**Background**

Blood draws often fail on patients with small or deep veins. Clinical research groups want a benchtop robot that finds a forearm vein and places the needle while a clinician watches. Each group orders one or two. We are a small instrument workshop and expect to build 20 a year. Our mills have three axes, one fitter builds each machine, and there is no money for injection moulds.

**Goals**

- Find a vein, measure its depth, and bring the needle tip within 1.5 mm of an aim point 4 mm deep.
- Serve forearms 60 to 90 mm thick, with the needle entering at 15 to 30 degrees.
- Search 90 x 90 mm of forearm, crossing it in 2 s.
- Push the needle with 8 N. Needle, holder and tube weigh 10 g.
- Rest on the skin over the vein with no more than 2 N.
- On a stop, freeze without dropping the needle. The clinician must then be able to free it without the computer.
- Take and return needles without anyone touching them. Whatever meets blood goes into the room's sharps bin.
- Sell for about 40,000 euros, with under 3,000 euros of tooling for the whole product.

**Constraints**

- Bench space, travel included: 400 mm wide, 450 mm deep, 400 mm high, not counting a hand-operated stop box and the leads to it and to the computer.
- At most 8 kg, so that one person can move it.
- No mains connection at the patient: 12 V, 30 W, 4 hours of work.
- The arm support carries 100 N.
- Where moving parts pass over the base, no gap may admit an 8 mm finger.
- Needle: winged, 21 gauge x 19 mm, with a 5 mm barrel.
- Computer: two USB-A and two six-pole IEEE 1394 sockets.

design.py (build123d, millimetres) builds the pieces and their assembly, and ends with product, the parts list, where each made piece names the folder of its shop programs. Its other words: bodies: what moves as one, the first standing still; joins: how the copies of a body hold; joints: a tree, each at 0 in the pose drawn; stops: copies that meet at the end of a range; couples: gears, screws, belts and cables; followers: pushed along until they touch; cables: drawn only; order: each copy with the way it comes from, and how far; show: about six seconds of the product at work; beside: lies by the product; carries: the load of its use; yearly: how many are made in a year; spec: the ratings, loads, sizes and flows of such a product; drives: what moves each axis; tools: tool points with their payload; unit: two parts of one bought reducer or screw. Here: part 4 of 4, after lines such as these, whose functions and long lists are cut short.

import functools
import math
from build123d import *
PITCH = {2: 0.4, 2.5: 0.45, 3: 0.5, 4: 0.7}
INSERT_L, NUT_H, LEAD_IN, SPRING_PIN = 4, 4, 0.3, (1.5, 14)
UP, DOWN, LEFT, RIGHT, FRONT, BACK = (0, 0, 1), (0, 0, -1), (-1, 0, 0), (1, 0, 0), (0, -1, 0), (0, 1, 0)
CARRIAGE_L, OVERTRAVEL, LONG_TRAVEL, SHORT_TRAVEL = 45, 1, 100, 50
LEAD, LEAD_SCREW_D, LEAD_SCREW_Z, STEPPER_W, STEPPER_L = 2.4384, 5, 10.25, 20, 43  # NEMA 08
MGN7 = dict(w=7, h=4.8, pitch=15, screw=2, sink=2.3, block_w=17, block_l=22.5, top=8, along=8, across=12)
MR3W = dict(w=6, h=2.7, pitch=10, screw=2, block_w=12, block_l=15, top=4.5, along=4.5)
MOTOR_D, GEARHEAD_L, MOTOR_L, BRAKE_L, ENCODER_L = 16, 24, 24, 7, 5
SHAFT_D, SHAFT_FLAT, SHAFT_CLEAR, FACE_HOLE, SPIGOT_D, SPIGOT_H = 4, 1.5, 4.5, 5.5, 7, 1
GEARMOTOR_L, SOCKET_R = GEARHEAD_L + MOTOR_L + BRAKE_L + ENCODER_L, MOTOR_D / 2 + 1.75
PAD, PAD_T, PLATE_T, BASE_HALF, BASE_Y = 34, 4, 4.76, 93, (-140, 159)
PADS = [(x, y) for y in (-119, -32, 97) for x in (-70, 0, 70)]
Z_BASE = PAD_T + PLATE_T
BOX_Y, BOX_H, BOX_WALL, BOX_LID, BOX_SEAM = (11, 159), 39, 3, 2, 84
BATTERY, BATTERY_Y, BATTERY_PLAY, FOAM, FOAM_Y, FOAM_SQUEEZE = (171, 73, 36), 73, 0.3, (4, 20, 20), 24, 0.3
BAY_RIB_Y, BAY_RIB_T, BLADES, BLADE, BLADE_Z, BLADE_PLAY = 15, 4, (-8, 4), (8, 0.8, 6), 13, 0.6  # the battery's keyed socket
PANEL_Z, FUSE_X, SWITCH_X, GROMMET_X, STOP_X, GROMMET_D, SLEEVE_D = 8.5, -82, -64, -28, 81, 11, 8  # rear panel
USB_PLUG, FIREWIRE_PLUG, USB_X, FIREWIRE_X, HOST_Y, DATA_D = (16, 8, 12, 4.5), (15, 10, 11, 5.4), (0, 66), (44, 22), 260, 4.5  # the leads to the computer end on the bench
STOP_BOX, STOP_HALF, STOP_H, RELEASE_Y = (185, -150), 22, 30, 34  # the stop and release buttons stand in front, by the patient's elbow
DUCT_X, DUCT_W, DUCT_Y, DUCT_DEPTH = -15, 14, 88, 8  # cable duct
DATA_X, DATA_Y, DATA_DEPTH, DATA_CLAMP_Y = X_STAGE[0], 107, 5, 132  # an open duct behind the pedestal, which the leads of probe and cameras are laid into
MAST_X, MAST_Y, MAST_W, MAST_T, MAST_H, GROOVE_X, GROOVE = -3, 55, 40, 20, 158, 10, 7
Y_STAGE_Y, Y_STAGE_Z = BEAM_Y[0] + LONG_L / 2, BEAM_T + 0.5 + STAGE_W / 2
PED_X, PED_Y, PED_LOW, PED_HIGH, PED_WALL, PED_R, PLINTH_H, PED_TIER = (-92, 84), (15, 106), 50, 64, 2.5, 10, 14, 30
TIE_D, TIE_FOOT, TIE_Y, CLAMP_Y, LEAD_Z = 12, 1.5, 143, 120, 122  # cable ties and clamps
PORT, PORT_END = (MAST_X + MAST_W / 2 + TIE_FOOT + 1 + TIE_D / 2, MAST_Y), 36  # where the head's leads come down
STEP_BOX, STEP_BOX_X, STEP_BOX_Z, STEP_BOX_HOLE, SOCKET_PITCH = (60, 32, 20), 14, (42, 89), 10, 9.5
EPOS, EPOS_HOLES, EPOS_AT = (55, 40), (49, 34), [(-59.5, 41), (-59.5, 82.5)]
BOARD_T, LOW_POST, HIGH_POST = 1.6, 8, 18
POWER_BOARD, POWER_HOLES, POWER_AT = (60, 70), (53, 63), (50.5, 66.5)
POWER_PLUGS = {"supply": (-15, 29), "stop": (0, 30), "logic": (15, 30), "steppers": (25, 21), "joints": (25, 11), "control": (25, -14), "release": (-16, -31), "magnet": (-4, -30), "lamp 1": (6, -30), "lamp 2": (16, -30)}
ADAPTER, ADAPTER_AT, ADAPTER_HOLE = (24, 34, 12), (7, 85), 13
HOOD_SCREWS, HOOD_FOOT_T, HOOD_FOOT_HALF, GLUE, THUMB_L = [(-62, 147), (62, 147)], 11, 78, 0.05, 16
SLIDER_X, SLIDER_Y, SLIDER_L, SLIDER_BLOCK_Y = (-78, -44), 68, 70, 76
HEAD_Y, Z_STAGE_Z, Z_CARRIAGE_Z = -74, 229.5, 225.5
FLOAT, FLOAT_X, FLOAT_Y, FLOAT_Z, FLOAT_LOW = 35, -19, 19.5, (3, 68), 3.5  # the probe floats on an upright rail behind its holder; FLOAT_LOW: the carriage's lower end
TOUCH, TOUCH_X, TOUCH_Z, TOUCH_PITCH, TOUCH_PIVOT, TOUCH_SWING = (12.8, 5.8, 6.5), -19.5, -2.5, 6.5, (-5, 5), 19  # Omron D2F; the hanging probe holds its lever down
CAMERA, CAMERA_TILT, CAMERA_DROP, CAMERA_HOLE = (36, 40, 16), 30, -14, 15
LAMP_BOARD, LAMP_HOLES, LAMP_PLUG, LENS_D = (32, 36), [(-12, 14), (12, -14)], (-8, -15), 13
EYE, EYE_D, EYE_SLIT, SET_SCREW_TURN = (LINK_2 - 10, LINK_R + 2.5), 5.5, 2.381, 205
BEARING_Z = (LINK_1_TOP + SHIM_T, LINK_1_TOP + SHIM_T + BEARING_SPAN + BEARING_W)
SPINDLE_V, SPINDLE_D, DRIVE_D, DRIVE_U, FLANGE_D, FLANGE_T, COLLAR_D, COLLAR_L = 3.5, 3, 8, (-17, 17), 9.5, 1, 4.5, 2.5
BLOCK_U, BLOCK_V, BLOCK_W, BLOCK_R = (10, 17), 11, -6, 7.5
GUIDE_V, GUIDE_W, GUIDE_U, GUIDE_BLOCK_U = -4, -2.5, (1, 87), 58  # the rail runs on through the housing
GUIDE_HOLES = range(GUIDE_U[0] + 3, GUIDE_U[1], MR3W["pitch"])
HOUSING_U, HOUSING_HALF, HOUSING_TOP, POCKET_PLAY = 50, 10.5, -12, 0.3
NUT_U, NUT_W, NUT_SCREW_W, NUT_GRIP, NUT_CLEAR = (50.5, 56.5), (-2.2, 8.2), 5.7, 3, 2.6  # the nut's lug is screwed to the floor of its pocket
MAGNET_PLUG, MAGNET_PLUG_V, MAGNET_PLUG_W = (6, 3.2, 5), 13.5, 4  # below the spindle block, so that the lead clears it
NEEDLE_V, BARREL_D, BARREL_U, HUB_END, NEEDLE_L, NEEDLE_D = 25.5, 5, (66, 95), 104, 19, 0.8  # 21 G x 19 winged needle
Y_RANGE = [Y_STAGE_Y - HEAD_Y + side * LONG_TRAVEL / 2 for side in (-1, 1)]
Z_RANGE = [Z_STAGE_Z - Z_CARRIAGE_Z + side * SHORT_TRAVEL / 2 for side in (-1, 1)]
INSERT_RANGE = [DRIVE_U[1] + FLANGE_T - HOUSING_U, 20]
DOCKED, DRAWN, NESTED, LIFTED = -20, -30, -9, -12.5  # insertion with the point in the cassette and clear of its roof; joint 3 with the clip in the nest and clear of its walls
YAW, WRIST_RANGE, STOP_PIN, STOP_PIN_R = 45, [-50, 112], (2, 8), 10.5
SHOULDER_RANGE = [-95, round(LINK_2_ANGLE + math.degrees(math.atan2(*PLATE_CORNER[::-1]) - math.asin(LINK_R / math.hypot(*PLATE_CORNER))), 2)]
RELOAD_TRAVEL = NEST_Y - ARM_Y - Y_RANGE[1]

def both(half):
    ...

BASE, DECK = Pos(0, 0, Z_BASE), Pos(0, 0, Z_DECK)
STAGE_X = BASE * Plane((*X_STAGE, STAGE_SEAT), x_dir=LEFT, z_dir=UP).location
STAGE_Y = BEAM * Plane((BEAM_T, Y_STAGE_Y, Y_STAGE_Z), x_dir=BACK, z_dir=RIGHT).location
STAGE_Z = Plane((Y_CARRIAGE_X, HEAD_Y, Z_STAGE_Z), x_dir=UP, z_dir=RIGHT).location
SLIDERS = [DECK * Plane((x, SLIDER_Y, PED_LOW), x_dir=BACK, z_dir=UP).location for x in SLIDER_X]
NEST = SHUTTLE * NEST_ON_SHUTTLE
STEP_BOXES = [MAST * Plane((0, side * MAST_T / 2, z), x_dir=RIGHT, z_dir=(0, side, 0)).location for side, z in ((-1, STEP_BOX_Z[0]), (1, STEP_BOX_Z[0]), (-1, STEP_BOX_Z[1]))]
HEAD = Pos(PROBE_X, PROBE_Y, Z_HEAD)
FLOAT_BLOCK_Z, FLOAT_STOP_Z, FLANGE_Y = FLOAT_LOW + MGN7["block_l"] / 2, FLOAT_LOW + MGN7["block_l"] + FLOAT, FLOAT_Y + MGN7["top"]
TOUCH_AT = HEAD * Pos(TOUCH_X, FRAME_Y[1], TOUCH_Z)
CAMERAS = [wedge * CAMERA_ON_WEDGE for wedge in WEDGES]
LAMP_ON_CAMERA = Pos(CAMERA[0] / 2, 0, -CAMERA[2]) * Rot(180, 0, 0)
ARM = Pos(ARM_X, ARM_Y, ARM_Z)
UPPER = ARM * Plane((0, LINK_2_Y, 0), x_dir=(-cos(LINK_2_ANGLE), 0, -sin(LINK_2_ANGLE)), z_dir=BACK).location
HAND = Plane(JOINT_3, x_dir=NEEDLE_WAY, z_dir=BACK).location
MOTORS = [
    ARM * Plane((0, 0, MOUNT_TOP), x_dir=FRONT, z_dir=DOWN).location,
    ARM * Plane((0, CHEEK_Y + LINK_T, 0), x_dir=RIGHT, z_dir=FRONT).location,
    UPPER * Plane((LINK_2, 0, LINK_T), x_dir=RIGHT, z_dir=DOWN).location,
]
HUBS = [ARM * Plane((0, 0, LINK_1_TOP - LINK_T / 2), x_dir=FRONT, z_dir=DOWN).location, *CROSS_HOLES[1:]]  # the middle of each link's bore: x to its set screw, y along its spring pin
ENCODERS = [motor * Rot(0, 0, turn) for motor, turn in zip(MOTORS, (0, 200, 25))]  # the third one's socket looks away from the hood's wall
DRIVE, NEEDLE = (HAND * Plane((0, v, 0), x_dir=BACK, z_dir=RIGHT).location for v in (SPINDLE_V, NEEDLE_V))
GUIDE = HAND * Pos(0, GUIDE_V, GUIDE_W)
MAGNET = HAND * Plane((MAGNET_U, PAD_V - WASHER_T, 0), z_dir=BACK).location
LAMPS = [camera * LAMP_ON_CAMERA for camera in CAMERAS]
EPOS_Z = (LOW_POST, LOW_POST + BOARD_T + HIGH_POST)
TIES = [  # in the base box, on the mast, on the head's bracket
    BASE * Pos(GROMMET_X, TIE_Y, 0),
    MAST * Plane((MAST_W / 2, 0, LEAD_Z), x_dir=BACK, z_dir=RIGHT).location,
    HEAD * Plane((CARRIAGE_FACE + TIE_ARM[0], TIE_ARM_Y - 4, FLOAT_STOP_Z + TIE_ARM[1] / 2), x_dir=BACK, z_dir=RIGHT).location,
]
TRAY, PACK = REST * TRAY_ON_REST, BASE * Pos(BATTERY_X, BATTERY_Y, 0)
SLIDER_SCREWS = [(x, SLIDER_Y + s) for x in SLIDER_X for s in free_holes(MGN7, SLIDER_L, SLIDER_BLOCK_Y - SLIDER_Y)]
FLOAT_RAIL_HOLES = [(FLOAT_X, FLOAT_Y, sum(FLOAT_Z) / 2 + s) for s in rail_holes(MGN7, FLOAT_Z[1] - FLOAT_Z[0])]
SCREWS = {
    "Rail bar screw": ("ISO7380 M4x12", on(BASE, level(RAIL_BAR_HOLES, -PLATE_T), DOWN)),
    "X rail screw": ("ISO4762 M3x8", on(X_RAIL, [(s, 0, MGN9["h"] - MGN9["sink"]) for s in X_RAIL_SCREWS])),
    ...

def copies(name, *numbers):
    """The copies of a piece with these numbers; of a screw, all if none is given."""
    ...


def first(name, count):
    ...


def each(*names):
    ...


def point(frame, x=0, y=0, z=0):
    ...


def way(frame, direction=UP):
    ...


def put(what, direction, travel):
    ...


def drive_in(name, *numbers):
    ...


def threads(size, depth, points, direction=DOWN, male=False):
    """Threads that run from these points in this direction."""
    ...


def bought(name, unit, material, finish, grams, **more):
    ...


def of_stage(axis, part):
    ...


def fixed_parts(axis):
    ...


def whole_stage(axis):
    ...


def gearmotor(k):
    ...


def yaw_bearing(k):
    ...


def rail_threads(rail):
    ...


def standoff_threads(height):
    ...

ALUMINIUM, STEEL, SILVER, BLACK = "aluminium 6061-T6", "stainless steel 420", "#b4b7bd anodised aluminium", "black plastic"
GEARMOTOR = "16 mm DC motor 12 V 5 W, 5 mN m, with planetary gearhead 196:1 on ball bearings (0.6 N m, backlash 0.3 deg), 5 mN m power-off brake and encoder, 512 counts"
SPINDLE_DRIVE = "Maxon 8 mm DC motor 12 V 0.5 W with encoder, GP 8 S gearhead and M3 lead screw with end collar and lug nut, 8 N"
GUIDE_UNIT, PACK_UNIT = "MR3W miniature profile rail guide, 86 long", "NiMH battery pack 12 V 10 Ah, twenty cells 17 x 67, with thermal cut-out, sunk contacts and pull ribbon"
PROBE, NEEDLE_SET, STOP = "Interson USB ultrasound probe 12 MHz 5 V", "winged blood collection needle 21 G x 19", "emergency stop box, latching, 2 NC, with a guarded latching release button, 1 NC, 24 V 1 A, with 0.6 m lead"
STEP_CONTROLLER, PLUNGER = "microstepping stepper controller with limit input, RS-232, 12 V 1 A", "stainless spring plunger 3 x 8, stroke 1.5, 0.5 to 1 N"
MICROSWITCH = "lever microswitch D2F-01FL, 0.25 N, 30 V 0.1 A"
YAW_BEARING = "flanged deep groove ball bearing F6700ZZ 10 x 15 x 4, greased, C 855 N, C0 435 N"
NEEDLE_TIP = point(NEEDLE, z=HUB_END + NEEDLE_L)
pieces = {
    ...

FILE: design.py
    **bought("Arm rail carriage", "MGN7C profile rail guide, 150 long", STEEL, "steel", 10, threads=rail_threads(MGN7)),
    **bought("Slider rail", "MGN7C ball-bearing slide, 70 long", STEEL, "steel", 15),
    **bought("Slider carriage", "MGN7C ball-bearing slide, 70 long", STEEL, "steel", 10, threads=rail_threads(MGN7)),
    **bought("Float rail", "MGN7C profile rail guide, unsealed, 65 long", STEEL, "steel", 14),
    **bought("Float carriage", "MGN7C profile rail guide, unsealed, 65 long", STEEL, "steel", 10, threads=rail_threads(MGN7)),
    **bought("Guide rail", GUIDE_UNIT, STEEL, "steel", 10, threads=threads(2, MR3W["h"], [(u, 0, 0) for u in GUIDE_HOLES])),
    **bought("Guide carriage", GUIDE_UNIT, STEEL, "steel", 3.4, threads=threads(2, MR3W["top"] - MR3W["h"], [(s, 0, -MR3W["top"]) for s in both(MR3W["along"] / 2)], UP)),
    **bought("Gearhead", GEARMOTOR, "mild steel S235", "#26272b paint", 25, threads=threads(2, 4, [(x, 0, 0) for x in both(FACE_HOLE)])),
    **bought("Joint motor", GEARMOTOR, "mild steel S235", "nickel steel", 22),
    **bought("Brake", GEARMOTOR, "mild steel S235", "nickel steel", 7),
    **bought("Encoder", GEARMOTOR, "PBT-GF30", BLACK, 3),
    **bought("Output shaft", GEARMOTOR, STEEL, "steel", 1.5),
    **bought("Yaw bearing outer ring", YAW_BEARING, "bearing steel 100Cr6", "steel", 1.6),
    **bought("Yaw bearing inner ring", YAW_BEARING, "bearing steel 100Cr6", "steel", 0.6),
    **bought("Spindle motor", SPINDLE_DRIVE, "mild steel S235", "#1c1d20 paint", 4.5),
    **bought("Spindle gearhead", SPINDLE_DRIVE, STEEL, "steel", 4),
    **bought("Spindle", SPINDLE_DRIVE, STEEL, "steel", 3),
    **bought("Spindle nut", SPINDLE_DRIVE, "brass C360", "brass", 2.6, threads=threads(2, NUT_U[1] - NUT_U[0], [(NUT_U[0], 0, NUT_SCREW_W)], RIGHT)),
    **bought("Electromagnet", "electric holding magnet 13 x 11, 12 V 1 W, 9 N", "mild steel S235", "nickel steel", 9),
    **bought("Magnet plug", "keyed plug and socket, 2 poles, 1.25 pitch", "PA6", BLACK, 0.1),
    **bought("Ejector", PLUNGER, "stainless steel 303", "steel", 0.3),
    **bought("Ejector pin", PLUNGER, "stainless steel 303", "steel", 0.04),
    **bought("Touch switch", MICROSWITCH, "PBT-GF30", BLACK, 0.5),
    **bought("Touch lever", MICROSWITCH, "stainless spring steel 301", "steel", 0.07),
    # the needle's cap, its tube and the collection tubes, which the clinician handles, are left out
    **bought("Needle barrel", NEEDLE_SET, "PC", "clear", 0.6),
    **bought("Needle wings", NEEDLE_SET, "PVC", "#3b78c4 plastic", 0.4),
    **bought("Cannula", NEEDLE_SET, "stainless steel 304", "steel", 0.06),
    **bought("Ultrasound probe", PROBE, "ABS", "#3a3b3d plastic", 110),
    **bought("Probe cap", PROBE, "TPE", "#4f8a4a plastic", 2),
    **bought("Probe button", PROBE, "TPE", "#4f8a4a plastic", 0.2),
    **bought("Gel pad", "single-use ultrasound gel standoff pad 18 x 11, flanged", "silicone", "clear", 2),
    **bought("Camera", "near-infrared CCD camera, IEEE 1394, bus powered 12 V 1 W, 100 degree M12 lens", "ABS", "#55585c plastic", 37, threads=threads(2.5, 5, [(0, y, 2 - CAMERA[2] / 2) for y in both(CAMERA_HOLE)], RIGHT) + threads(2, 4, [point(LAMP_ON_CAMERA, x, y) for x, y in LAMP_HOLES], UP)),
    **bought("Stepper controller", STEP_CONTROLLER, "ABS", "#8f93a5 plastic", 45),
    **bought("Controller plug", STEP_CONTROLLER, "ABS", "#2c2d31 plastic", 3),
    **bought("Joint controller", "Maxon EPOS2 position controller, CAN, 12 V 2 A, with separate logic supply and brake output", "FR4", "#1f6b3a plastic", 28),
    **bought("Bus adapter", "USB to CAN and RS-232 adapter, 5 V, with fixed leads", "ABS", BLACK, 15),
    **bought("Battery", PACK_UNIT, "PVC", "#2f6f4f plastic", 1300),
    **bought("Pull ribbon", PACK_UNIT, "PET", BLACK, 1),
    **bought("Battery socket", "blade connector for a battery pack, 2 poles, 12 V 10 A", "PBT-GF30", BLACK, 5),
    **bought("Strap", "hook-and-loop strap 20 x 400, wipeable", "fabric", "#a9adb8 fabric", 7, flexible=True),
    **bought("Tourniquet", "hook-and-loop tourniquet 20 x 420 on a leash of 120, wipeable", "fabric", "#a9adb8 fabric", 9.5, flexible=True),
    **bought("Drip sheet", "single-use absorbent sheet with a waterproof back, cut to 130 x 123", "fabric", "#a9c4d6 fabric", 2, flexible=True),
    **bought("Foam pad", "self-adhesive foam pad 20 x 20 x 4", "foam", "black rubber", 0.2),
    **bought("Cable tie", "cable tie 2.5 on an adhesive foot", "PA6", BLACK, 0.7),
    **bought("Duct clamp", "adhesive flat cable clamp 24", "PA6", BLACK, 1),
    **bought("Groove clamp", "adhesive flat cable clamp 17", "PA6", BLACK, 0.6),

    **bought("Shim", "shim washer DIN 988 3 x 6 x 0.5", "mild steel S235", "steel", 0.1),
    **bought("Hub shim", "shim ring 8 x 12 x 0.5", "stainless steel 304", "steel", 0.24),
    **bought("Fuse holder", "panel fuse holder 5 x 20, M12 x 1, with a 5 A fuse", "bakelite", BLACK, 6, threads=threads(12, 8, [(0, 0, 0)], male=True)),
    **bought("Fuse nut", "panel nut M12 x 1", "brass C360", "nickel brass", 2, threads=threads(12, NUT_H, [(0, 0, 0)], UP)),
    **bought("Stop socket", "M8 panel socket, 6 poles", "brass C360", "nickel brass", 4, threads=threads(8, 8, [(0, 0, 0)], male=True)),
    **bought("Edge trim", "push-on edge trim with adhesive, 7 mm round, for 3 mm sheet", "TPE", "clear", 32),
    **bought("Grommet", "split rubber grommet 8 x 11 x 3", "rubber", "black rubber", 1),
    **bought("Eye grommet", "split silicone grommet 4 x 5.5 x 5", "silicone", "black rubber", 0.1),
    **bought("USB plug", "USB-A plug, moulded on its lead", "PVC", BLACK, 6),
    **bought("FireWire plug", "IEEE 1394 plug, 6 poles, moulded on its lead", "PVC", BLACK, 7),
    **bought("Stop box", STOP, "PC", "#e3c21c plastic", 90),
    **bought("Stop button", STOP, "PC", "#c0281e plastic", 10),
    **bought("Release button", STOP, "PC", "#3b78c4 plastic", 2),
    **bought("Push latch", "miniature magnetic push-to-open latch", "acetal (POM)", "#c9ccd2 plastic", 2),
    **bought("Short standoff", "hex standoff M2.5 x 8, male and female", "brass C360", "brass", 1.3, threads=standoff_threads(LOW_POST)),
    **bought("Long standoff", "hex standoff M2.5 x 18, male and female", "brass C360", "brass", 3, threads=standoff_threads(HIGH_POST)),
    **bought("Thumb screw", "thumb screw M4 x 16", "stainless steel 304", "steel", 6, threads=threads(4, THUMB_L, [(0, 0, 0)], male=True)),
    **bought("Door screw", "knurled thumb screw DIN 464 M3 x 8", "stainless steel 304", "steel", 3.5, threads=threads(3, 8, [(0, 0, 0)], male=True)),
    **bought("Spring pin", "coiled spring pin ISO 8750 1.5 x 14", "stainless spring steel 301", "steel", 0.12),
    **bought("Drive pin", "coiled spring pin ISO 8750 1.5 x 8", "stainless spring steel 301", "steel", 0.07),
    **bought("Diamond pin", "diamond locating pin 3 x 10, shank r6, head g6", STEEL, "steel", 0.5),
    "Main switch": {"bought": "SWITCH rocker"},
    "Panel nut": {"bought": "ISO4035 M8x1"},
    **{name: {"bought": "ISO2338 3x10"} for name in ("Tray pin", "Mast dowel")},
    "Hood dowel": {"bought": "ISO2338 4x16"},
    "Stop pin": {"bought": "ISO2338 2x8"},
    **{name: {"bought": "INSERT M2x4"} for name in ("Slider insert", "Float insert", "Hand insert")},
    **{name: {"bought": "INSERT M3x4"} for name in ("Holder insert", "Tray insert", "Door insert")},
    **{name: {"bought": standard} for name, (standard, places) in SCREWS.items()},
}

bodies = {
    "base": ["Base plate-1"],
    "deck": each("Deck", "Mast", "Strut", "Beam", "Arm rail", "X rail carriage", "Plinth", "Low cover", "High cover", "Groove clamp", "Power board", "Bus adapter", "Controller plug", "Hood", "Hood foot", "Edge trim", "Push latch")
    + each("Mast foot screw", "Deck stage screw", "Deck rail screw", "Controller screw", "Board screw", "Adapter screw", "Pedestal screw", "Slider screw", "Latch screw")
    + each("Beam screw", "Strut foot screw", "Strut top screw", "Y stage screw", "Arm rail screw")
    + [of_stage("x", "carriage")] + fixed_parts("y") + first("Short standoff", 12) + first("Long standoff", 8) + first("Joint controller", 4) + first("Stepper controller", 3)
    + ["Cable tie-2"] + first("Duct clamp", 2) + each("Mast dowel", "Diamond pin") + first("Hood dowel", 2) + first("Thumb screw", 2) + first("Slider insert", len(SLIDER_SCREWS)) + first("Slider rail", 2),
    "reloader": each("Reloader tray", "Needle cassette", "Reloader handle", "Reloader screw", "Handle screw", "Strike screw") + first("Slider carriage", 2),
    "y carriage": each("Arm rail carriage", "Arm bracket", "Motor guard", "Z stage screw", "Upright screw, thread lock", "Tie screw, thread lock", "Guard screw") + [of_stage("y", "carriage")] + fixed_parts("z") + first("Shim", 2) + ["Stop pin-1"] + gearmotor(1)
    + each("Motor flange", "Gearhead screw, thread lock", "Flange screw, thread lock") + first("Yaw bearing outer ring", 2),
    "imaging head": each("Head bracket", "Float rail", "Camera frame", "Touch switch", "Ear screw", "Float rail screw", "Frame screw", "Switch screw", "Wedge screw", "Camera screw", "Lamp screw")
    + [of_stage("z", "carriage"), "Cable tie-3"] + first("Float insert", len(FLOAT_RAIL_HOLES)) + first("Camera wedge", 2) + first("Camera", 2) + first("Lamp board", 2),
    "probe": each("Probe holder", "Float carriage", "Ultrasound probe", "Probe cap", "Probe button", "Gel pad", "Front tip shell", "Rear tip shell", "Holder screw", "Clamp screw", "Shell screw") + first("Holder insert", 2),
    "touch lever": ["Touch lever-1"],
    "link 1": ["Shoulder link-1", "Output shaft-1", "Spring pin-1"] + each("Yaw hub", "Drive pin", "Hub shim", "Hub set screw, thread lock") + first("Yaw bearing inner ring", 2) + gearmotor(2) + copies("Motor screw, thread lock", 1, 2),
    "link 2": ["Upper link-1", "Eye grommet-1", "Stop pin-2", "Output shaft-2", "Spring pin-2", "Shaft set screw, thread lock-1"] + gearmotor(3) + copies("Motor screw, thread lock", 3, 4),
    "link 3": ["Output shaft-3", "Spring pin-3", "Shaft set screw, thread lock-2"] + each("Spindle block", "Spindle motor", "Spindle gearhead", "Drive set screw, thread lock", "Guide rail", "Guide rail screw, thread lock"),
    "hand": each("Hand housing", "Spindle nut", "Guide carriage", "Guide block screw", "Guide set screw", "Hand insert", "Nut screw", "Electromagnet", "Magnet plug", "Ejector", "Ejector pin")
    + each("Strike washer", "Needle clip", "Needle barrel", "Needle wings", "Cannula"),
    "spindle": ["Spindle-1"],
    **{f"{axis} screw": [of_stage(axis, "lead screw")] for axis in "xyz"},
}

joints = [
    {"name": "x", "type": "slide", "on": "base", "moves": "deck", "at": point(STAGE_X, z=LEAD_SCREW_Z), "axis": RIGHT, "range": both(LONG_TRAVEL / 2)},
    {"name": "y", "type": "slide", "on": "deck", "moves": "y carriage", "at": point(STAGE_Y, HEAD_Y - Y_STAGE_Y, z=LEAD_SCREW_Z), "axis": BACK, "range": Y_RANGE},
    {"name": "z", "type": "slide", "on": "y carriage", "moves": "imaging head", "at": point(STAGE_Z, Z_CARRIAGE_Z - Z_STAGE_Z, z=LEAD_SCREW_Z), "axis": UP, "range": Z_RANGE, "after": {"insertion": INSERT_RANGE[0]}},
    {"name": "probe", "type": "slide", "on": "imaging head", "moves": "probe", "at": point(HEAD, FLOAT_X, FLOAT_Y, FLOAT_BLOCK_Z), "axis": UP, "range": [0, FLOAT]},
    {"name": "touch lever", "type": "hinge", "on": "imaging head", "moves": "touch lever", "at": point(TOUCH_AT, TOUCH_PIVOT[0], TOUCH[1] / 2, TOUCH_PIVOT[1] - 0.3), "axis": FRONT, "range": [0, TOUCH_SWING]},
    {"name": "joint 1", "type": "hinge", "on": "y carriage", "moves": "link 1", "at": point(ARM, z=sum(BEARING_Z) / 2), "axis": UP, "range": both(YAW)},
    {"name": "joint 2", "type": "hinge", "on": "link 1", "moves": "link 2", "at": point(MOTORS[1]), "axis": BACK, "range": SHOULDER_RANGE},
    {"name": "joint 3", "type": "hinge", "on": "link 2", "moves": "link 3", "at": point(MOTORS[2]), "axis": BACK, "range": WRIST_RANGE, "after": {"z": Z_RANGE[1], "joint 2": 40, "insertion": INSERT_RANGE[0]}},
    {"name": "insertion", "type": "slide", "on": "link 3", "moves": "hand", "at": point(GUIDE, GUIDE_BLOCK_U), "axis": way(DRIVE), "range": INSERT_RANGE, "after": {"z": Z_RANGE[1]}},
    {"name": "reloader", "type": "slide", "on": "deck", "moves": "reloader", "at": point(SLIDERS[0], SLIDER_BLOCK_Y - SLIDER_Y), "axis": FRONT, "range": [0, RELOAD_TRAVEL]},
    {"name": "spindle", "type": "hinge", "on": "link 3", "moves": "spindle", "at": point(DRIVE, z=DRIVE_U[1]), "axis": way(DRIVE)},
    *[{"name": f"{axis} screw", "type": "hinge", "on": carrier, "moves": f"{axis} screw", "at": point(stage, z=LEAD_SCREW_Z), "axis": along}
      for axis, carrier, stage, along in (("x", "base", STAGE_X, RIGHT), ("y", "deck", STAGE_Y, BACK), ("z", "y carriage", STAGE_Z, UP))],
]


def cable(d, finish, *runs):
    """Each run is (body, frame, corners): straight between its corners and bent at 3.2 d. From run to run the cable hangs free."""
    through = []
    for body, frame, route in runs:
        route = [Vector(p) for p in route]
        legs = [(b - a).normalized() for a, b in zip(route, route[1:])]
        marks = [(route[0], legs[0])]
        for corner, before, after in zip(route[1:], legs, legs[1:]):
            back = 3.2 * d * math.tan(math.radians(before.get_angle(after)) / 2)
            marks += [(corner - before * back, before), (corner + after * back, after)]
        through += [[body, point(frame, *p), way(frame, along)] for p, along in marks + [(route[-1], legs[-1])]]
    return {"d": d, "finish": finish, "through": through}


def plug(name, height, shift=0):
    """Down into a plug of the power board, from this height above the deck."""
    x, y = (a + b for a, b in zip(POWER_AT, POWER_PLUGS[name]))
    return [(x + shift, y, height), (x + shift, y, LOW_POST + BOARD_T + 7)]


def socket(y, row):
    """Into a socket on the right of a lower stepper controller."""
    x, z = MAST_X + STEP_BOX_X + STEP_BOX[0] / 2, STEP_BOX_Z[0] + row * SOCKET_PITCH
    return [(x + 13, y, z), (x - 3, y, z)]


def bight(body, frame, place, along):
    """The crown of a slack loop."""
    return body, frame, [place, Vector(place) + Vector(along).normalized()]


def to_box(seat, on_deck, in_box):
    """Along the deck's duct, round the loop behind the machine and through the grommet; seat: the place in the sleeve, across and toward the loop's inside."""
    across, inward = seat
    x, z, duct, loop = GROMMET_X + across, PANEL_Z + inward, -DUCT_DEPTH / 2 - inward, BOX_Y[1] + 12
    start = [(DUCT_X + across, DUCT_Y + 7, on_deck[-1][2]), (DUCT_X + across, DUCT_Y + 7, duct)] if on_deck else [(DUCT_X, CLAMP_Y - 8, duct)]
    end = [(x, in_box[0][1], z)] + in_box if in_box else [(x, TIE_Y - 4, z)]
    return [("deck", DECK, on_deck + start + [(DUCT_X + across, loop, duct)]), bight("base", BASE, (x + 6, loop + 42 - inward, 28), DOWN), ("base", BASE, [(x, loop, z)] + end)]


def to_host(x, sizes):
    """From the deck's rear edge the lead hangs free down to its plug on the bench; the 1.5 m that lie there, and give X its slack, are left out."""
    return "base", Pos(), [(x, HOST_Y - 12, sizes[1] / 2), (x, HOST_Y, sizes[1] / 2)]


def on_camera(k, *route):
    return [point(HEAD.inverse() * CAMERAS[k], *p) for p in route]


def arch(seat):
    """The crown of the arch from the head to the mast, behind the Z stage."""
    return bight("deck", DECK, (PORT[0] + 2 + seat[0], PORT[1] - 22, 232 + seat[1]), BACK)


def from_head(on_head, seat):
    """From the imaging head through its tie."""
    x, y = (a + b for a, b in zip(HEAD_TIE, seat))
    return [("imaging head", HEAD, on_head + [(x, y, on_head[-1][2] + 8), (x, y, HEAD_TIE[2] + 3)]), arch(seat)]


def down_port(seat, z):
    return [(PORT[0] + seat[0], PORT[1] + seat[1], height) for height in (150, z)]


def data_lead(on_head, seat, lane, host):
    """From the probe or a camera through the mast's tie, over the pedestal and along the open duct: with the hood off, it is laid in whole."""
    x, y, z = DATA_X + lane * (DATA_D + 0.1), PED_Y[1] + 4, DATA_D / 2 - DATA_DEPTH
    return cable(DATA_D, GREY, *on_head, ("deck", DECK, down_port(seat, 88 + 5 * lane) + [(x, y, PED_HIGH + 15), (x, y, z), (x, BOX_Y[1] + 6, z)]), host)


def camera_lead(k, on_head, seat):
    return data_lead(from_head(on_head, seat), seat, -k, to_host(FIREWIRE_X[k], FIREWIRE_PLUG))


def probe_lead(seat):
    """It passes the head's tie by, and so leaves the probe free to float."""
    loop = [("probe", HEAD, [(0, 14.5, 42), (0, 26, 42)]), bight("imaging head", HEAD, (3, 52, 66), (-0.1, 0.8, 0.6)), arch(seat)]
    return data_lead(loop, seat, 1, to_host(USB_X[1], USB_PLUG))


def touch_lead(seat):
    x, y, z = point(HEAD.inverse() * TOUCH_AT, 0, TOUCH[1] / 2, -5)
    limit = point(DECK.inverse() * STEP_BOXES[2], STEP_BOX_X + 15, STEP_BOX[1] / 2, 4)
    return cable(1.2, GREY, *from_head([(x, y, z), (x, y, z - 5), (x, y + 10, z - 5), (x, y + 10, 30)], seat), ("deck", DECK, down_port(seat, limit[2] + 9) + [(*limit[:2], limit[2] + 6), limit]))


def lamp_lead(k, way_round, seat, z):
    on_head = on_camera(k, (10, 17.5, -18.2), (10, 24, -19)) + way_round
    return cable(1.2, GREY, *from_head(on_head, seat), ("deck", DECK, down_port(seat, z) + [(47, 52, z)] + plug(f"lamp {k + 1}", z)))


def from_encoder(k, frame):
    return point(frame.inverse() * ENCODERS[k], 0, SOCKET_R, ENCODER_L - GEARMOTOR_L)


def to_mast(seat, low):
    """In a loop under the beam, and down a groove of the mast to the height low."""
    x, y = MAST_X + seat[0], MAST_Y - MAST_T / 2 + seat[1]
    top = 143 + 2 * seat[1]
    return bight("deck", DECK, (x / 2 - 18, 5, 104 + 2 * seat[1]), BACK), [(x, y - 16, top), (x, y, top), (x, y, low)]


def to_controller(d, on_arm, controller):
    """The arm's leads lie two by two in the left groove."""
    rear, upper = controller % 2, controller // 2
    low, y, z = 15 + 3 * rear + 2.5 * upper, EPOS_AT[rear][1] - 8, EPOS_Z[upper] + 5
    loop, down = to_mast((-GROOVE_X + (1.2 if rear else -1.2), 3.6 + 2.3 * (1 - upper)), low)
    rest = [(down[-1][0], 32, low)] + ([(-27, 32, low), (-27, y, z)] if rear else [(-27.5, 32, low), (-30, y, z)] * upper) + [(EPOS_FACE, y, z)]
    return cable(d, GREY, *on_arm, loop, ("deck", DECK, down + rest))


def over_shoulder(lane):
    """In a loop up the back of motor 1, and over its bracket."""
    x = 2.4 * lane - 4.5
    return [bight("y carriage", ARM, (x - 19, 22 + lane, 33), UP), ("y carriage", ARM, [(x, 12.5, 46), (x, 12.5, 60), (x, 24, 60)])]


def round_motor_2(lane):
    y = 24 + 2.4 * lane
    return [bight("link 1", ARM, (-33, y + 14, 2), (0.3, 0, 1)), ("link 1", ARM, [(-13, y, 13), (-11, y, 19)]), *over_shoulder(lane)]


def through_eye(seat, lane):
    """In a loop to link 2's eye, and along the link to a loop round motor 2."""
    x, y = EYE[0], EYE[1] + seat
    return [bight("link 3", HAND, (-22, -23 + seat, -2), (1, -0.3, 0.2)), ("link 2", UPPER, [(x, y, -2), (x, y, 12), (24, y, 13)]), *round_motor_2(lane)]


def magnet_lead():
    loop, down = to_mast((GROOVE_X, GROOVE / 2), 22)
    on_block = [(BLOCK_U[0] - 4, MAGNET_PLUG_V, 3), (-18, MAGNET_PLUG_V - 1, 5), (-28, -4, 5)]
    return cable(1.2, GREY, ("hand", HAND, [(u, MAGNET_PLUG_V, MAGNET_PLUG_W) for u in (HOUSING_U, HOUSING_U - 3)]), bight("link 3", HAND, (14, MAGNET_PLUG_V + 2, 22), LEFT), ("link 3", HAND, on_block),
                 *through_eye(-1.2, 3), loop, ("deck", DECK, down + [(down[-1][0], 37, 22)] + plug("magnet", 22)))


# Supply: the 12 V 10 Ah battery, through its socket, the 5 A fuse and the main switch, to the power board. It comes out to be charged in a dock of its own.
#   +12V, always on, each branch behind a resettable fuse: the joint controllers' logic and encoders (0.3 A, fuse 0.75), the magnet (0.08 A, fuse 0.2),
#   two lamp boards (0.08 A, fuse 0.2), the stop loop with the relay's coil (0.04 A, fuse 0.2).
#   DRIVE, 12 V, 3.7 A at the peak but capped at 2 A by the controllers, behind a 12 A relay and a soft-start transistor in series: stepper controllers (1.2 A, fuse 2), joint controllers and brakes (2.5 A, fuse 2.5).
#   From the computer, on their own leads: 5 V on USB to probe and bus adapter, 12 V on IEEE 1394 to the two cameras.
# X, Y, Z: a 0.6 A stepper and its home sensor on one 2 mm lead, to stepper controllers 2, 1 and 3 (1 A each), chained on RS-232.
# Touch switch: shut while the probe hangs, to the limit input of stepper controller 3. It opens as the skin lifts the probe, or if its lead breaks, and Z goes no lower.
# Joints 1 to 3 (0.7 A at the peak, brake 0.08 A): motor, brake and encoder on one round lead of 8 cores, to joint controllers 1 to 3 (2 A each), chained on CAN.
# Insertion (0.15 A): motor and encoder on one round lead of 6 cores, to joint controller 4. The four home on their stops, before a needle is taken.
# Joint controller 2's outputs work the lamps, the magnet and the watchdog; two of its inputs read back relay and transistor, so a stuck one bars the next start.
#   The magnet is off at power-up and on only while it holds a needle; its output stays set through a stop.
# Stop button: one contact opens the relay, the other the transistor; so does a gap of 0.2 s in the watchdog's pulses. Then nothing moves: the brakes close,
#   the lead screws hold, the magnet keeps the needle, the encoders go on counting, and the controllers stay in their undervoltage fault until the clinician
#   resets them; X, Y and Z then home again.
# Release button: its contact lies in the magnet's own supply, so it needs no controller. The ejector lifts the clip off its keys, and the clinician draws the needle straight back.
# The arm's leads are laced to its motors
RED, DARK, GREY = "#b3261e rubber", "black rubber", "#9a9da3 rubber"
EPOS_FACE, LEAD_X, SOCKET_Y = EPOS_AT[0][0] + 22, BOX_WALL + 3 - BASE_HALF, BATTERY_Y + BAY_RIB_Y - BAY_RIB_T / 2 - 0.1
HEAD_TIE, WAY_Y = point(HEAD.inverse() * TIES[2], z=TIE_FOOT + 1 + TIE_D / 2), 115  # WAY_Y: between the battery's guide and the risers
MOTOR_LEADS = [from_encoder(k, frame) for k, frame in enumerate((ARM, ARM, UPPER))]
cables = [
    cable(1.6, RED, ("base", BASE, [(LEAD_X + 1.5, SOCKET_Y, BLADE_Z), (LEAD_X + 1.5, 124, BLADE_Z), (-84, 130, 7.5), (-84, 135, 7.5)])),  # battery to fuse
    cable(1.6, RED, ("base", BASE, [(-80, 135, 10), (-80, 127, 10), (-66, 127, PANEL_Z), (-66, 141.9, PANEL_Z)])),  # fuse to switch
    cable(SLEEVE_D, "black fabric", *to_box((0, 0), [], [])),  # a split braided sleeve holds the five leads that cross the X axis, and as far as the deck's edge the adapter's
    cable(1.6, RED, *to_box((-2.8, -0.4), plug("supply", 30, -2)[::-1], [(-62, WAY_Y, PANEL_Z), (-62, 141.9, PANEL_Z)])),  # power board to switch
    cable(1.6, DARK, *to_box((-2.3, 1.4), plug("supply", 33, 2)[::-1], [(-70, WAY_Y, 10.5), (-77, 126.5, BLADE_Z), (LEAD_X - 1, 126.5, BLADE_Z), (LEAD_X - 1, SOCKET_Y, BLADE_Z)])),  # battery minus
    cable(2, GREY, *to_box((-0.4, 2.6), socket(75, -1)[::-1] + [(54, 95, 40)], [(-75, WAY_Y, 13), (-75, WAY_Y, 26), (-75, 123, 26)])),  # X motor
    cable(2, DARK, *to_box((1.9, 1.8), plug("stop", 36)[::-1], [(77, WAY_Y, 10), (77, 139, PANEL_Z), (STOP_X - 1, 146, PANEL_Z)])),  # stop loop
    cable(1.2, DARK, *to_box((2.9, -0.2), plug("release", 21)[::-1] + [(28, 72, 21)], [(78.5, WAY_Y, 7), (78.5, 136, 7), (STOP_X + 1, 146, 7)])),  # release button
    cable(3.5, GREY, ("deck", DECK, [(10, 92, ADAPTER[2]), (10, 92, 24), (DUCT_X, 92, 24), (DUCT_X, 92, -2.8), (DUCT_X, BOX_Y[1] + 6, -2.8)]), to_host(USB_X[0], USB_PLUG)),  # bus adapter
    probe_lead((2.7, -2.3)),
    camera_lead(0, on_camera(0, (6.5, 17, 3.5), (6.5, 31, 3.5)) + [(24, 16, 11), (16, 42, 26)], (2.4, 2.4)),  # from an angled plug, and in under the hood's rim
    camera_lead(1, on_camera(1, (6.5, 14, 7), (6.5, 14, 20)) + [(-14, 48, 24)], (-2.4, 2.4)),
    lamp_lead(0, [(27, 11, -24), (25, 11, 3), (21, 26, 4), (10, 37, 12), (-11, 38, 22)], (-1, -1), 44),
    lamp_lead(1, [(-13, 37, -22), (-15, 37, 26)], (-2.8, -1.2), 46),
    touch_lead((-3, -3)),
    cable(4, DARK, ("base", Pos(), [(STOP_BOX[0], STOP_BOX[1] + RELEASE_Y + y, z) for y, z in ((STOP_HALF, 10), (35, 10), (60, 2))] + [(STOP_BOX[0], 215, 2), (STOP_X, 215, 2),
                                    (STOP_X, 180, Z_BASE + PANEL_Z), (STOP_X, BOX_Y[1] - 6, Z_BASE + PANEL_Z)])),  # stop and release buttons
    cable(2.4, DARK, ("deck", DECK, plug("steppers", 51.5)[::-1] + socket(75, 1))),  # the stepper controllers' supply and chain
    cable(2, DARK, ("deck", DECK, socket(75, 0)[::-1] + socket(35, 0))),
    cable(2, DARK, ("deck", DECK, socket(35, 1)[::-1] + [(54, 51.5, 51.5), (33, 51.5, 51.5), (33, 51.5, 70), (33, 41, 70)])),
    cable(2, GREY, ("deck", DECK, [(-1, 89, ADAPTER[2]), (-1, 89, 42), (-29, 89, 42), (-29, 75, 42), (-16, 75, 42)])),  # RS-232
    cable(2, DARK, ("deck", DECK, plug("joints", 24)[::-1] + [(50, 68, 24), (-8, 68, 24), (-26, 86, 16), (EPOS_FACE, 86, 16)])),  # the joint controllers' supplies, signals, CAN and chain
    cable(1.6, DARK, ("deck", DECK, plug("logic", 28)[::-1] + [(45, 101, 28), (-20, 101, 28), (-21, 91, 16), (EPOS_FACE, 91, 16)])),
    cable(2, GREY, ("deck", DECK, plug("control", 23.5)[::-1] + [(45, 52.5, 23.5), (32, 70, 23.5), (-10, 70, 23.5), (-26, 89, 14), (EPOS_FACE, 89, 14)])),
    cable(1.6, GREY, ("deck", DECK, [(-5, 82, 7), (-14, 82, 7), (-28, 86, 12), (EPOS_FACE, 86, 12)])),
    *[cable(1.6, GREY, ("deck", DECK, [(EPOS_FACE, y + 8, 14), (-29, y + 8, 14), (-29, y + 8, 33), (EPOS_FACE, y + 8, 33)])) for x, y in EPOS_AT],
    cable(1.6, GREY, ("deck", DECK, [(-39, 89, 36.6), (-39, 89, 44), (-39, 48, 44), (-39, 48, 36.6)])),
    cable(2, GREY, ("deck", DECK, [(1.25, 52, 184.5), (PORT[0] - 0.5, 51.5, 184.5), (PORT[0] - 0.5, 51.5, 32.5), (54, 50.5, 32.5)] + socket(35, -1))),  # Y motor
    cable(2, GREY, ("y carriage", STAGE_Z, [(60, -10, LEAD_SCREW_Z), (60, -20, LEAD_SCREW_Z)]), bight("deck", DECK, (13, -5, 254), BACK), ("deck", DECK, [(14, 35, 185), (14, 35, 105)])),  # Z motor
    to_controller(2.2, [("y carriage", ARM, [MOTOR_LEADS[0], (-SOCKET_R, 0, 60), (-7, 24, 60)])], 0),  # motor 1
    to_controller(2.2, [("link 1", ARM, [MOTOR_LEADS[1], (MOTOR_LEADS[1][0], 36, MOTOR_LEADS[1][2] - 1), (-6, 36, -11)]), *round_motor_2(0)], 1),  # motor 2
    to_controller(2.2, [("link 2", UPPER, [MOTOR_LEADS[2], (*MOTOR_LEADS[2][:2], 17), (30, -4, 17), (24, 13, 17)]), *round_motor_2(1)], 2),  # motor 3
    to_controller(1.8, [("link 3", HAND, [(DRIVE_U[0] - 3, SPINDLE_V, 0), (-28, SPINDLE_V, 0), (-30, -6, 0)]), *through_eye(0.7, 2)], 3),  # spindle motor
    magnet_lead(),
]

order = [
    {"put": ["Base plate-1"]},
    put(first("Pad", len(PADS)), DOWN, 10),
    put(["Rail bar-1"], UP, 20), drive_in("Rail bar screw", 2),  # the middle screw, left slack
    put(each("X rail", "X rail carriage"), UP, 20), drive_in("X rail screw"),
    put(["Cable tie-1"], UP, 10),
    {"group": "rear panel", "steps": [
        {"put": ["Base box-1"]},
        put(each("Fuse holder", "Main switch", "Stop socket", "Grommet"), BACK, 30),
        put(["Fuse nut-1"], FRONT, 24), {"put": ["Panel nut-1"], "path": [[0, -10.5, 0], [0, 0, -25]]},
        put(["Battery socket-1"], DOWN, 30), put(first("Door insert", 2), RIGHT, 10),
    ]},
    put(["@rear panel"], UP, 60), drive_in("Box screw"),
    put(first("Riser", 2), UP, 50), put(copies("Shim", 3, 4, 5, 6), UP, 30),  # the shims bring the stage's carriage level with the rail's, within 0.02
    put(whole_stage("x"), UP, 40), drive_in("X stage screw"),
    put(["Stage cover-1"], UP, 10), drive_in("Cover screw"),
    {"group": "deck and mast", "steps": [
        {"put": ["Deck-1"]},
        put(each("Mast dowel", "Diamond pin") + first("Hood dowel", 2), UP, 10),
        put(["Mast-1"], UP, 20), drive_in("Mast foot screw"),
    ]},
    put(["@deck and mast"], UP, 30), drive_in("Deck stage screw"), drive_in("Deck rail screw"),
    drive_in("Rail bar screw", 1, 3),  # the deck is run to each end, which draws the rail parallel to the stage, and the screw under it is tightened there; then the middle one
    put(["Bus adapter-1"], UP, 30), drive_in("Adapter screw"),
    put(first("Short standoff", 12), UP, 10),
    put(copies("Joint controller", 1, 2), UP, 20),
    put(["Power board-1"], UP, 20),
    put(first("Long standoff", 8), UP, 10),
    put(copies("Joint controller", 3, 4), UP, 20), drive_in("Board screw"),
    put(["Stepper controller-1"], FRONT, 30), drive_in("Controller screw", 1, 2),
    put(["Stepper controller-2"], BACK, 30), drive_in("Controller screw", 3, 4),
    put(["Plinth-1"], UP, 180),
    put(["Duct clamp-1"], UP, 10), put(["Groove clamp-1"], FRONT, 10), put(["Cable tie-2"], RIGHT, 10),
    put(each("Controller plug") + ["Stepper controller-3"], FRONT, 30), drive_in("Controller screw", 5, 6),
    put(["Beam-1"], UP, 20), drive_in("Beam screw"),
    put(["Strut-1"], LEFT, 3), drive_in("Strut foot screw"), drive_in("Strut top screw"),
    put(whole_stage("y"), RIGHT, 40), drive_in("Y stage screw"),
    put(each("Arm rail", "Arm rail carriage"), LEFT, 20), drive_in("Arm rail screw"),
    put(whole_stage("z"), RIGHT, 30), drive_in("Z stage screw"),
    {"group": "bracket", "steps": [
        {"put": ["Arm bracket-1"]},
        put(yaw_bearing(1), DOWN, 10), put(yaw_bearing(2), UP, 10),  # pressed in on their flanges
        put(first("Shim", 2), RIGHT, 5), put(["Stop pin-1"], DOWN, 10),
    ]},
    put(["@bracket"], LEFT, 60), drive_in("Upright screw, thread lock"), drive_in("Tie screw, thread lock"),
    {"group": "yaw drive", "steps": [
        {"put": ["Motor flange-1"]},
        put(gearmotor(1) + ["Output shaft-1"], UP, 20), drive_in("Gearhead screw, thread lock"),
        put(["Yaw hub-1"], DOWN, 15), put(["Drive pin-1"], LEFT, 15),
    ]},
    put(["@yaw drive"], UP, 20), {"put": each("Flange screw, thread lock"), "path": [[0, 0, -22], [0, -120, 0]]},
    put(["Motor guard-1"], FRONT, 15), drive_in("Guard screw"),
    {"group": "wrist", "steps": [
        {"put": ["Spindle block-1"]},
        put(each("Spindle motor", "Spindle gearhead", "Spindle", "Spindle nut"), way(DRIVE), 50), drive_in("Drive set screw, thread lock"),
        put(each("Guide rail", "Guide carriage"), FRONT, 15), drive_in("Guide rail screw, thread lock"),
        {"group": "hand", "steps": [
            {"put": ["Hand housing-1"]},
            put(each("Hand insert", "Electromagnet"), way(MAGNET), 20), put(each("Ejector", "Ejector pin"), way(MAGNET), 12), put(["Magnet plug-1"], way(DRIVE, DOWN), 10),
        ]},
        put(["@hand"], way(DRIVE), 45), put(each("Guide set screw"), way(MAGNET), 20), drive_in("Guide block screw"), put(each("Nut screw"), way(DRIVE), 40),
    ]},
    {"group": "forearm", "steps": [
        {"put": ["Upper link-1"]},
        put(["Eye grommet-1"], BACK, 10), put(["Stop pin-2"], FRONT, 10),
        put(gearmotor(3) + ["Output shaft-3"], BACK, 20), drive_in("Motor screw, thread lock", 3, 4),
        put(["@wrist"], FRONT, 20), put(["Spring pin-3"], way(HUBS[2], BACK), 18), drive_in("Shaft set screw, thread lock", 2),
    ]},
    {"group": "needle arm", "steps": [
        {"put": ["Shoulder link-1"]},
        put(gearmotor(2) + ["Output shaft-2"], BACK, 20), drive_in("Motor screw, thread lock", 1, 2),
        {"put": ["@forearm"], "path": [[0, -6, 0], [0, 0, -40]]}, put(["Spring pin-2"], way(HUBS[1], FRONT), 18), drive_in("Shaft set screw, thread lock", 1),
    ]},
    put(["Hub shim-1"], DOWN, 10),  # grease holds it until link 1 is on
    put(["@needle arm"], DOWN, 10), put(["Spring pin-1"], way(HUBS[0], BACK), 20), drive_in("Hub set screw, thread lock"),
    *[{"group": f"camera {k}", "steps": [
        {"put": copies("Camera", k)},
        put(copies("Lamp board", k), way(LAMPS[k - 1]), 10), drive_in("Lamp screw", 2 * k - 1, 2 * k),
        put(copies("Camera wedge", k), way(CAMERAS[k - 1], LEFT), 20), drive_in("Camera screw", 2 * k - 1, 2 * k),
    ]} for k in (1, 2)],
    {"group": "head", "steps": [
        {"put": ["Head bracket-1"]},
        put(first("Float insert", len(FLOAT_RAIL_HOLES)), BACK, 8), put(each("Float rail", "Float carriage"), BACK, 15), drive_in("Float rail screw", 3, 4),
        {**drive_in("Float rail screw", 1, 2), "aside": {"Float carriage-1": [0, 0, FLOAT]}},
        {"group": "holder", "steps": [{"put": ["Probe holder-1"]}, put(first("Holder insert", 2), LEFT, 20)]},
        put(["@holder"], RIGHT, 30), drive_in("Holder screw"), put(["Cable tie-3"], RIGHT, 10),
        {"group": "frame", "steps": [{"put": ["Camera frame-1"]}, put(each("Touch switch", "Touch lever"), BACK, 10), drive_in("Switch screw")]},
        put(["@frame"], DOWN, 35), drive_in("Frame screw"),
        put(each("Ultrasound probe", "Probe cap", "Probe button"), DOWN, 100), drive_in("Clamp screw"),
        put(["Rear tip shell-1"], BACK, 25), put(["Front tip shell-1"], FRONT, 25), drive_in("Shell screw"),
        put(["@camera 1"], RIGHT, 20), drive_in("Wedge screw", 1, 2),
        put(["@camera 2"], BACK, 20), drive_in("Wedge screw", 3, 4),
    ]},
    put(["@head"], RIGHT, 60), drive_in("Ear screw"),
    put(["Grid plate-1"], UP, 10),
    {"group": "arm rest", "steps": [{"put": ["Rest frame-1"]}, put(first("Tray insert", 2), way(TRAY, RIGHT), 8)]},
    put(["@arm rest"], UP, 15), drive_in("Rest screw"),
    {"group": "tray", "steps": [{"put": ["Arm tray-1"]}, put(first("Tray pin", 2), way(TRAY, LEFT), 8), {"put": each("Strap", "Tourniquet"), "in_place": "threaded"}]},
    {"put": ["@tray"], "path": [[5 * v for v in way(TRAY, RIGHT)], [0, 0, 25]]}, drive_in("Tray screw"),
    {"group": "reloader", "steps": [
        {"put": ["Low cover-1"]},
        put(first("Slider insert", len(SLIDER_SCREWS)), UP, 10),
        put(first("Slider rail", 2) + first("Slider carriage", 2), UP, 20), drive_in("Slider screw"),
        put(["Push latch-1"], LEFT, 15), drive_in("Latch screw"),
        put(["Reloader tray-1"], UP, 20), drive_in("Reloader screw"),
        {"group": "handle", "steps": [{"put": ["Reloader handle-1"]}, drive_in("Strike screw")]},
        put(["@handle"], LEFT, 50), drive_in("Handle screw"),
    ]},
    {"put": ["@reloader"], "path": [[0, 0, 19], [-110, 0, 0]]},
    put(["High cover-1"], RIGHT, 120), drive_in("Pedestal screw"), put(["Duct clamp-2"], UP, 10),
    {"group": "hood", "steps": [{"put": ["Hood-1"]}, put(["Hood foot-1"], BACK, 30), put(["Edge trim-1"], way(Rot(-30, 0, 0), DOWN), 12)]},
    put(["@hood"], UP, 300), put(first("Thumb screw", 2), UP, 20),
    put(each("Battery", "Pull ribbon"), RIGHT, 190),
    {"group": "door", "steps": [{"put": ["Battery door-1"]}, put(first("Foam pad", 2), LEFT, 10)]},
    put(["@door"], RIGHT, 20), put(first("Door screw", 2), RIGHT, 10),
    put(["Gel pad-1"], DOWN, 15),
    put(["Drip sheet-1"], UP, 20),
    {"group": "needle", "steps": [
        {"put": ["Needle clip-1"]},
        put(["Strike washer-1"], way(MAGNET, DOWN), 6),
        put(each("Needle barrel", "Needle wings", "Cannula"), way(MAGNET), 10),
    ]},
    put(["@needle"], way(MAGNET), 10),
    {"put": ["Needle cassette-1"], "path": [[5 * v for v in way(NEST)], [150, 0, 0]]},
    put(each("Stop box", "Stop button", "Release button"), UP, 40), put(first("USB plug", 2) + first("FireWire plug", 2), UP, 20),
]

product = {
    "name": "Blood drawing robot",
    "yearly": 20,
    "pieces": pieces,
    "bodies": bodies,

    "joins": [
        *[[pad, "Base plate-1", "glue"] for pad in first("Pad", len(PADS))],
        *[[pin, "Arm tray-1", "glue"] for pin in first("Tray pin", 2)],
        *[[pin, "Deck-1", "press"] for pin in each("Mast dowel", "Diamond pin") + first("Hood dowel", 2)],
        *[[shim, seat, "glue"] for shim, seat in zip(first("Shim", 6), 2 * ["Arm bracket-1"] + copies("Riser", 1, 1, 2, 2))],
        *[[pin, link, "press"] for pin, link in zip(first("Stop pin", 2), each("Arm bracket", "Upper link"))],
        *[[pin, link, "press"] for pin, link in zip(first("Spring pin", 3), each("Shoulder link", "Upper link", "Spindle block"))],
        ["Drive pin-1", "Output shaft-1", "press"],
        *[[ring, "Arm bracket-1", "press"] for ring in first("Yaw bearing outer ring", 2)],
        *[[part, "Hood-1", "glue"] for part in each("Hood foot", "Edge trim")],
        *[[pad, "Battery door-1", "glue"] for pad in first("Foam pad", 2)],
        ["Battery socket-1", "Base box-1", "glue"],
        ["Pull ribbon-1", "Battery-1", "glue"],
        *[[tie, carrier, "glue"] for tie, carrier in zip(first("Cable tie", 3), each("Base plate", "Mast", "Head bracket"))],
        *[[clamp, "Deck-1", "glue"] for clamp in first("Duct clamp", 2)],
        ["Groove clamp-1", "Mast-1", "glue"],
        ["Main switch-1", "Base box-1", "snap"],
        # the inserts are knurled, and set with heat
        *[[insert, "Low cover-1", "press"] for insert in first("Slider insert", len(SLIDER_SCREWS))],
        *[[insert, "Head bracket-1", "press"] for insert in first("Float insert", len(FLOAT_RAIL_HOLES))],
        *[[insert, "Probe holder-1", "press"] for insert in first("Holder insert", 2)],
        ["Hand insert-1", "Hand housing-1", "press"],
        *[[insert, "Rest frame-1", "press"] for insert in first("Tray insert", 2)],
        *[[insert, "Base box-1", "press"] for insert in first("Door insert", 2)],
        ["Probe holder-1", "Ultrasound probe-1", "clamp"],
        ["Gel pad-1", "Front tip shell-1", "snap"],
        *[[part, "Hand housing-1", "glue"] for part in each("Electromagnet", "Magnet plug", "Ejector")],
        ["Strike washer-1", "Needle clip-1", "glue"],
        ["Strike washer-1", "Electromagnet-1", "magnet"],
        ["Needle barrel-1", "Needle clip-1", "snap"],
        ["Needle cassette-1", "Reloader tray-1", "rests"],
        ["Drip sheet-1", "Arm tray-1", "rests"],
    ],
    "joints": joints,
    "stops": [
        {"joint": "reloader", "at": 0, "between": ["Reloader tray-1", "Low cover-1"]},
        {"joint": "reloader", "at": RELOAD_TRAVEL, "between": ["Strike screw-1", "Push latch-1"]},
        {"joint": "probe", "at": 0, "between": ["Probe holder-1", "Camera frame-1"]},
        {"joint": "probe", "at": FLOAT, "between": ["Float carriage-1", "Head bracket-1"]},
        {"joint": "joint 1", "at": -YAW, "between": ["Shoulder link-1", "Stop pin-1"]},
        {"joint": "joint 2", "at": SHOULDER_RANGE[1], "between": ["Upper link-1", "Shoulder link-1"]},
        {"joint": "joint 3", "at": WRIST_RANGE[0], "between": ["Spindle block-1", "Stop pin-2"]},
        {"joint": "insertion", "at": INSERT_RANGE[0], "between": ["Hand housing-1", "Spindle gearhead-1"]},
        {"joint": "insertion", "at": INSERT_RANGE[1], "between": ["Spindle nut-1", "Spindle-1"]},
    ],
    "followers": [{"joint": "touch lever", "between": ["Touch lever-1", "Float carriage-1"], "toward": 1}],
    "couples": [
        *[{"follows": f"{axis} screw", "drive": axis, "ratio": -360 / LEAD, "between": [of_stage(axis, "lead screw"), of_stage(axis, "carriage")], "unit": True} for axis in "xyz"],
        {"follows": "spindle", "drive": "insertion", "ratio": -360 / PITCH[SPINDLE_D], "between": ["Spindle-1", "Spindle nut-1"], "unit": True},
    ],
    "drives": [  # 5 mN m x 196 x 0.65 = 0.64 N m; 8 N on the needle asks 0.56 at most, of joint 2; the controller keeps the links off the head, the hood and each other, and the needle inside the bench space
        *[{"joint": axis, "by": [of_stage(axis, "stepper"), of_stage(axis, "lead screw")], "rated": 25, "peak": 25, "speed": 58} for axis in "xyz"],
        *[{"joint": f"joint {k}", "by": [f"Gearhead-{k}", f"Output shaft-{k}"], "rated": 0.6, "peak": 0.9, "speed": 180, "brake": True} for k in (1, 2, 3)],
        {"joint": "insertion", "by": ["Spindle gearhead-1", "Spindle-1"], "rated": 8, "peak": 8, "speed": 10},
    ],
    "tools": [{"on": "Cannula-1", "at": NEEDLE_TIP, "payload_kg": 0.01}],
    "carries": [{"on": ["Arm tray-1"], "newtons": 100}],
    "beside": each("Stop box", "Stop button", "Release button") + first("USB plug", 2) + first("FireWire plug", 2),
    "cables": cables,
    "order": order,  # the leads are laid before ties, clamps and covers close over them
    "show": [  # shortened: under the current cap, gantry and arm move in turn, and the arm one joint at a time
        {"move": {"insertion": DRAWN}, "seconds": 0.4},
        {"move": {"z": 8, "joint 2": 6, "joint 3": -18}, "seconds": 0.3},
        {"move": {"y": Y_RANGE[1], "reloader": RELOAD_TRAVEL}, "seconds": 0.8},  # go to the reloader
        {"move": {"joint 3": LIFTED}, "seconds": 0.15},
        {"move": {"insertion": DOCKED}, "seconds": 0.2},
        {"move": {"joint 3": NESTED}, "seconds": 0.2},  # here a used needle is left in its cassette, or a new one taken
        {"move": {"joint 3": LIFTED}, "seconds": 0.2},
        {"move": {"insertion": DRAWN}, "seconds": 0.2},  # draw the point from under the roof
        {"move": {"joint 3": -18}, "seconds": 0.15},
        {"move": {"x": -45, "y": -20, "z": 25, "reloader": 0}, "seconds": 1},  # scan the forearm
        {"move": {"x": 30, "y": 0, "joint 1": -25, "joint 2": 22, "joint 3": -10, "insertion": DOCKED}, "seconds": 1},
        {"move": {"x": 0, "joint 1": 0}, "seconds": 0.5},  # line up with the vein
        {"move": {"z": 0}, "seconds": 0.5},  # set the probe on the skin
        {"move": {"z": -2, "probe": 2, "joint 2": 0, "joint 3": 0}, "seconds": 0.5},  # it floats, and its switch stops Z
        {"move": {"insertion": 7}, "seconds": 0.8},  # put the needle in
    ],
    "spec": {
        "grams": 6500,
        "volts": 12,
        "watts": 30,
        "run_hours": 4,
        "loads": [{"on": "Needle barrel-1", "newtons": 8, "way": way(NEEDLE, DOWN), "at": point(NEEDLE, z=BARREL_U[1])}],
    },
}
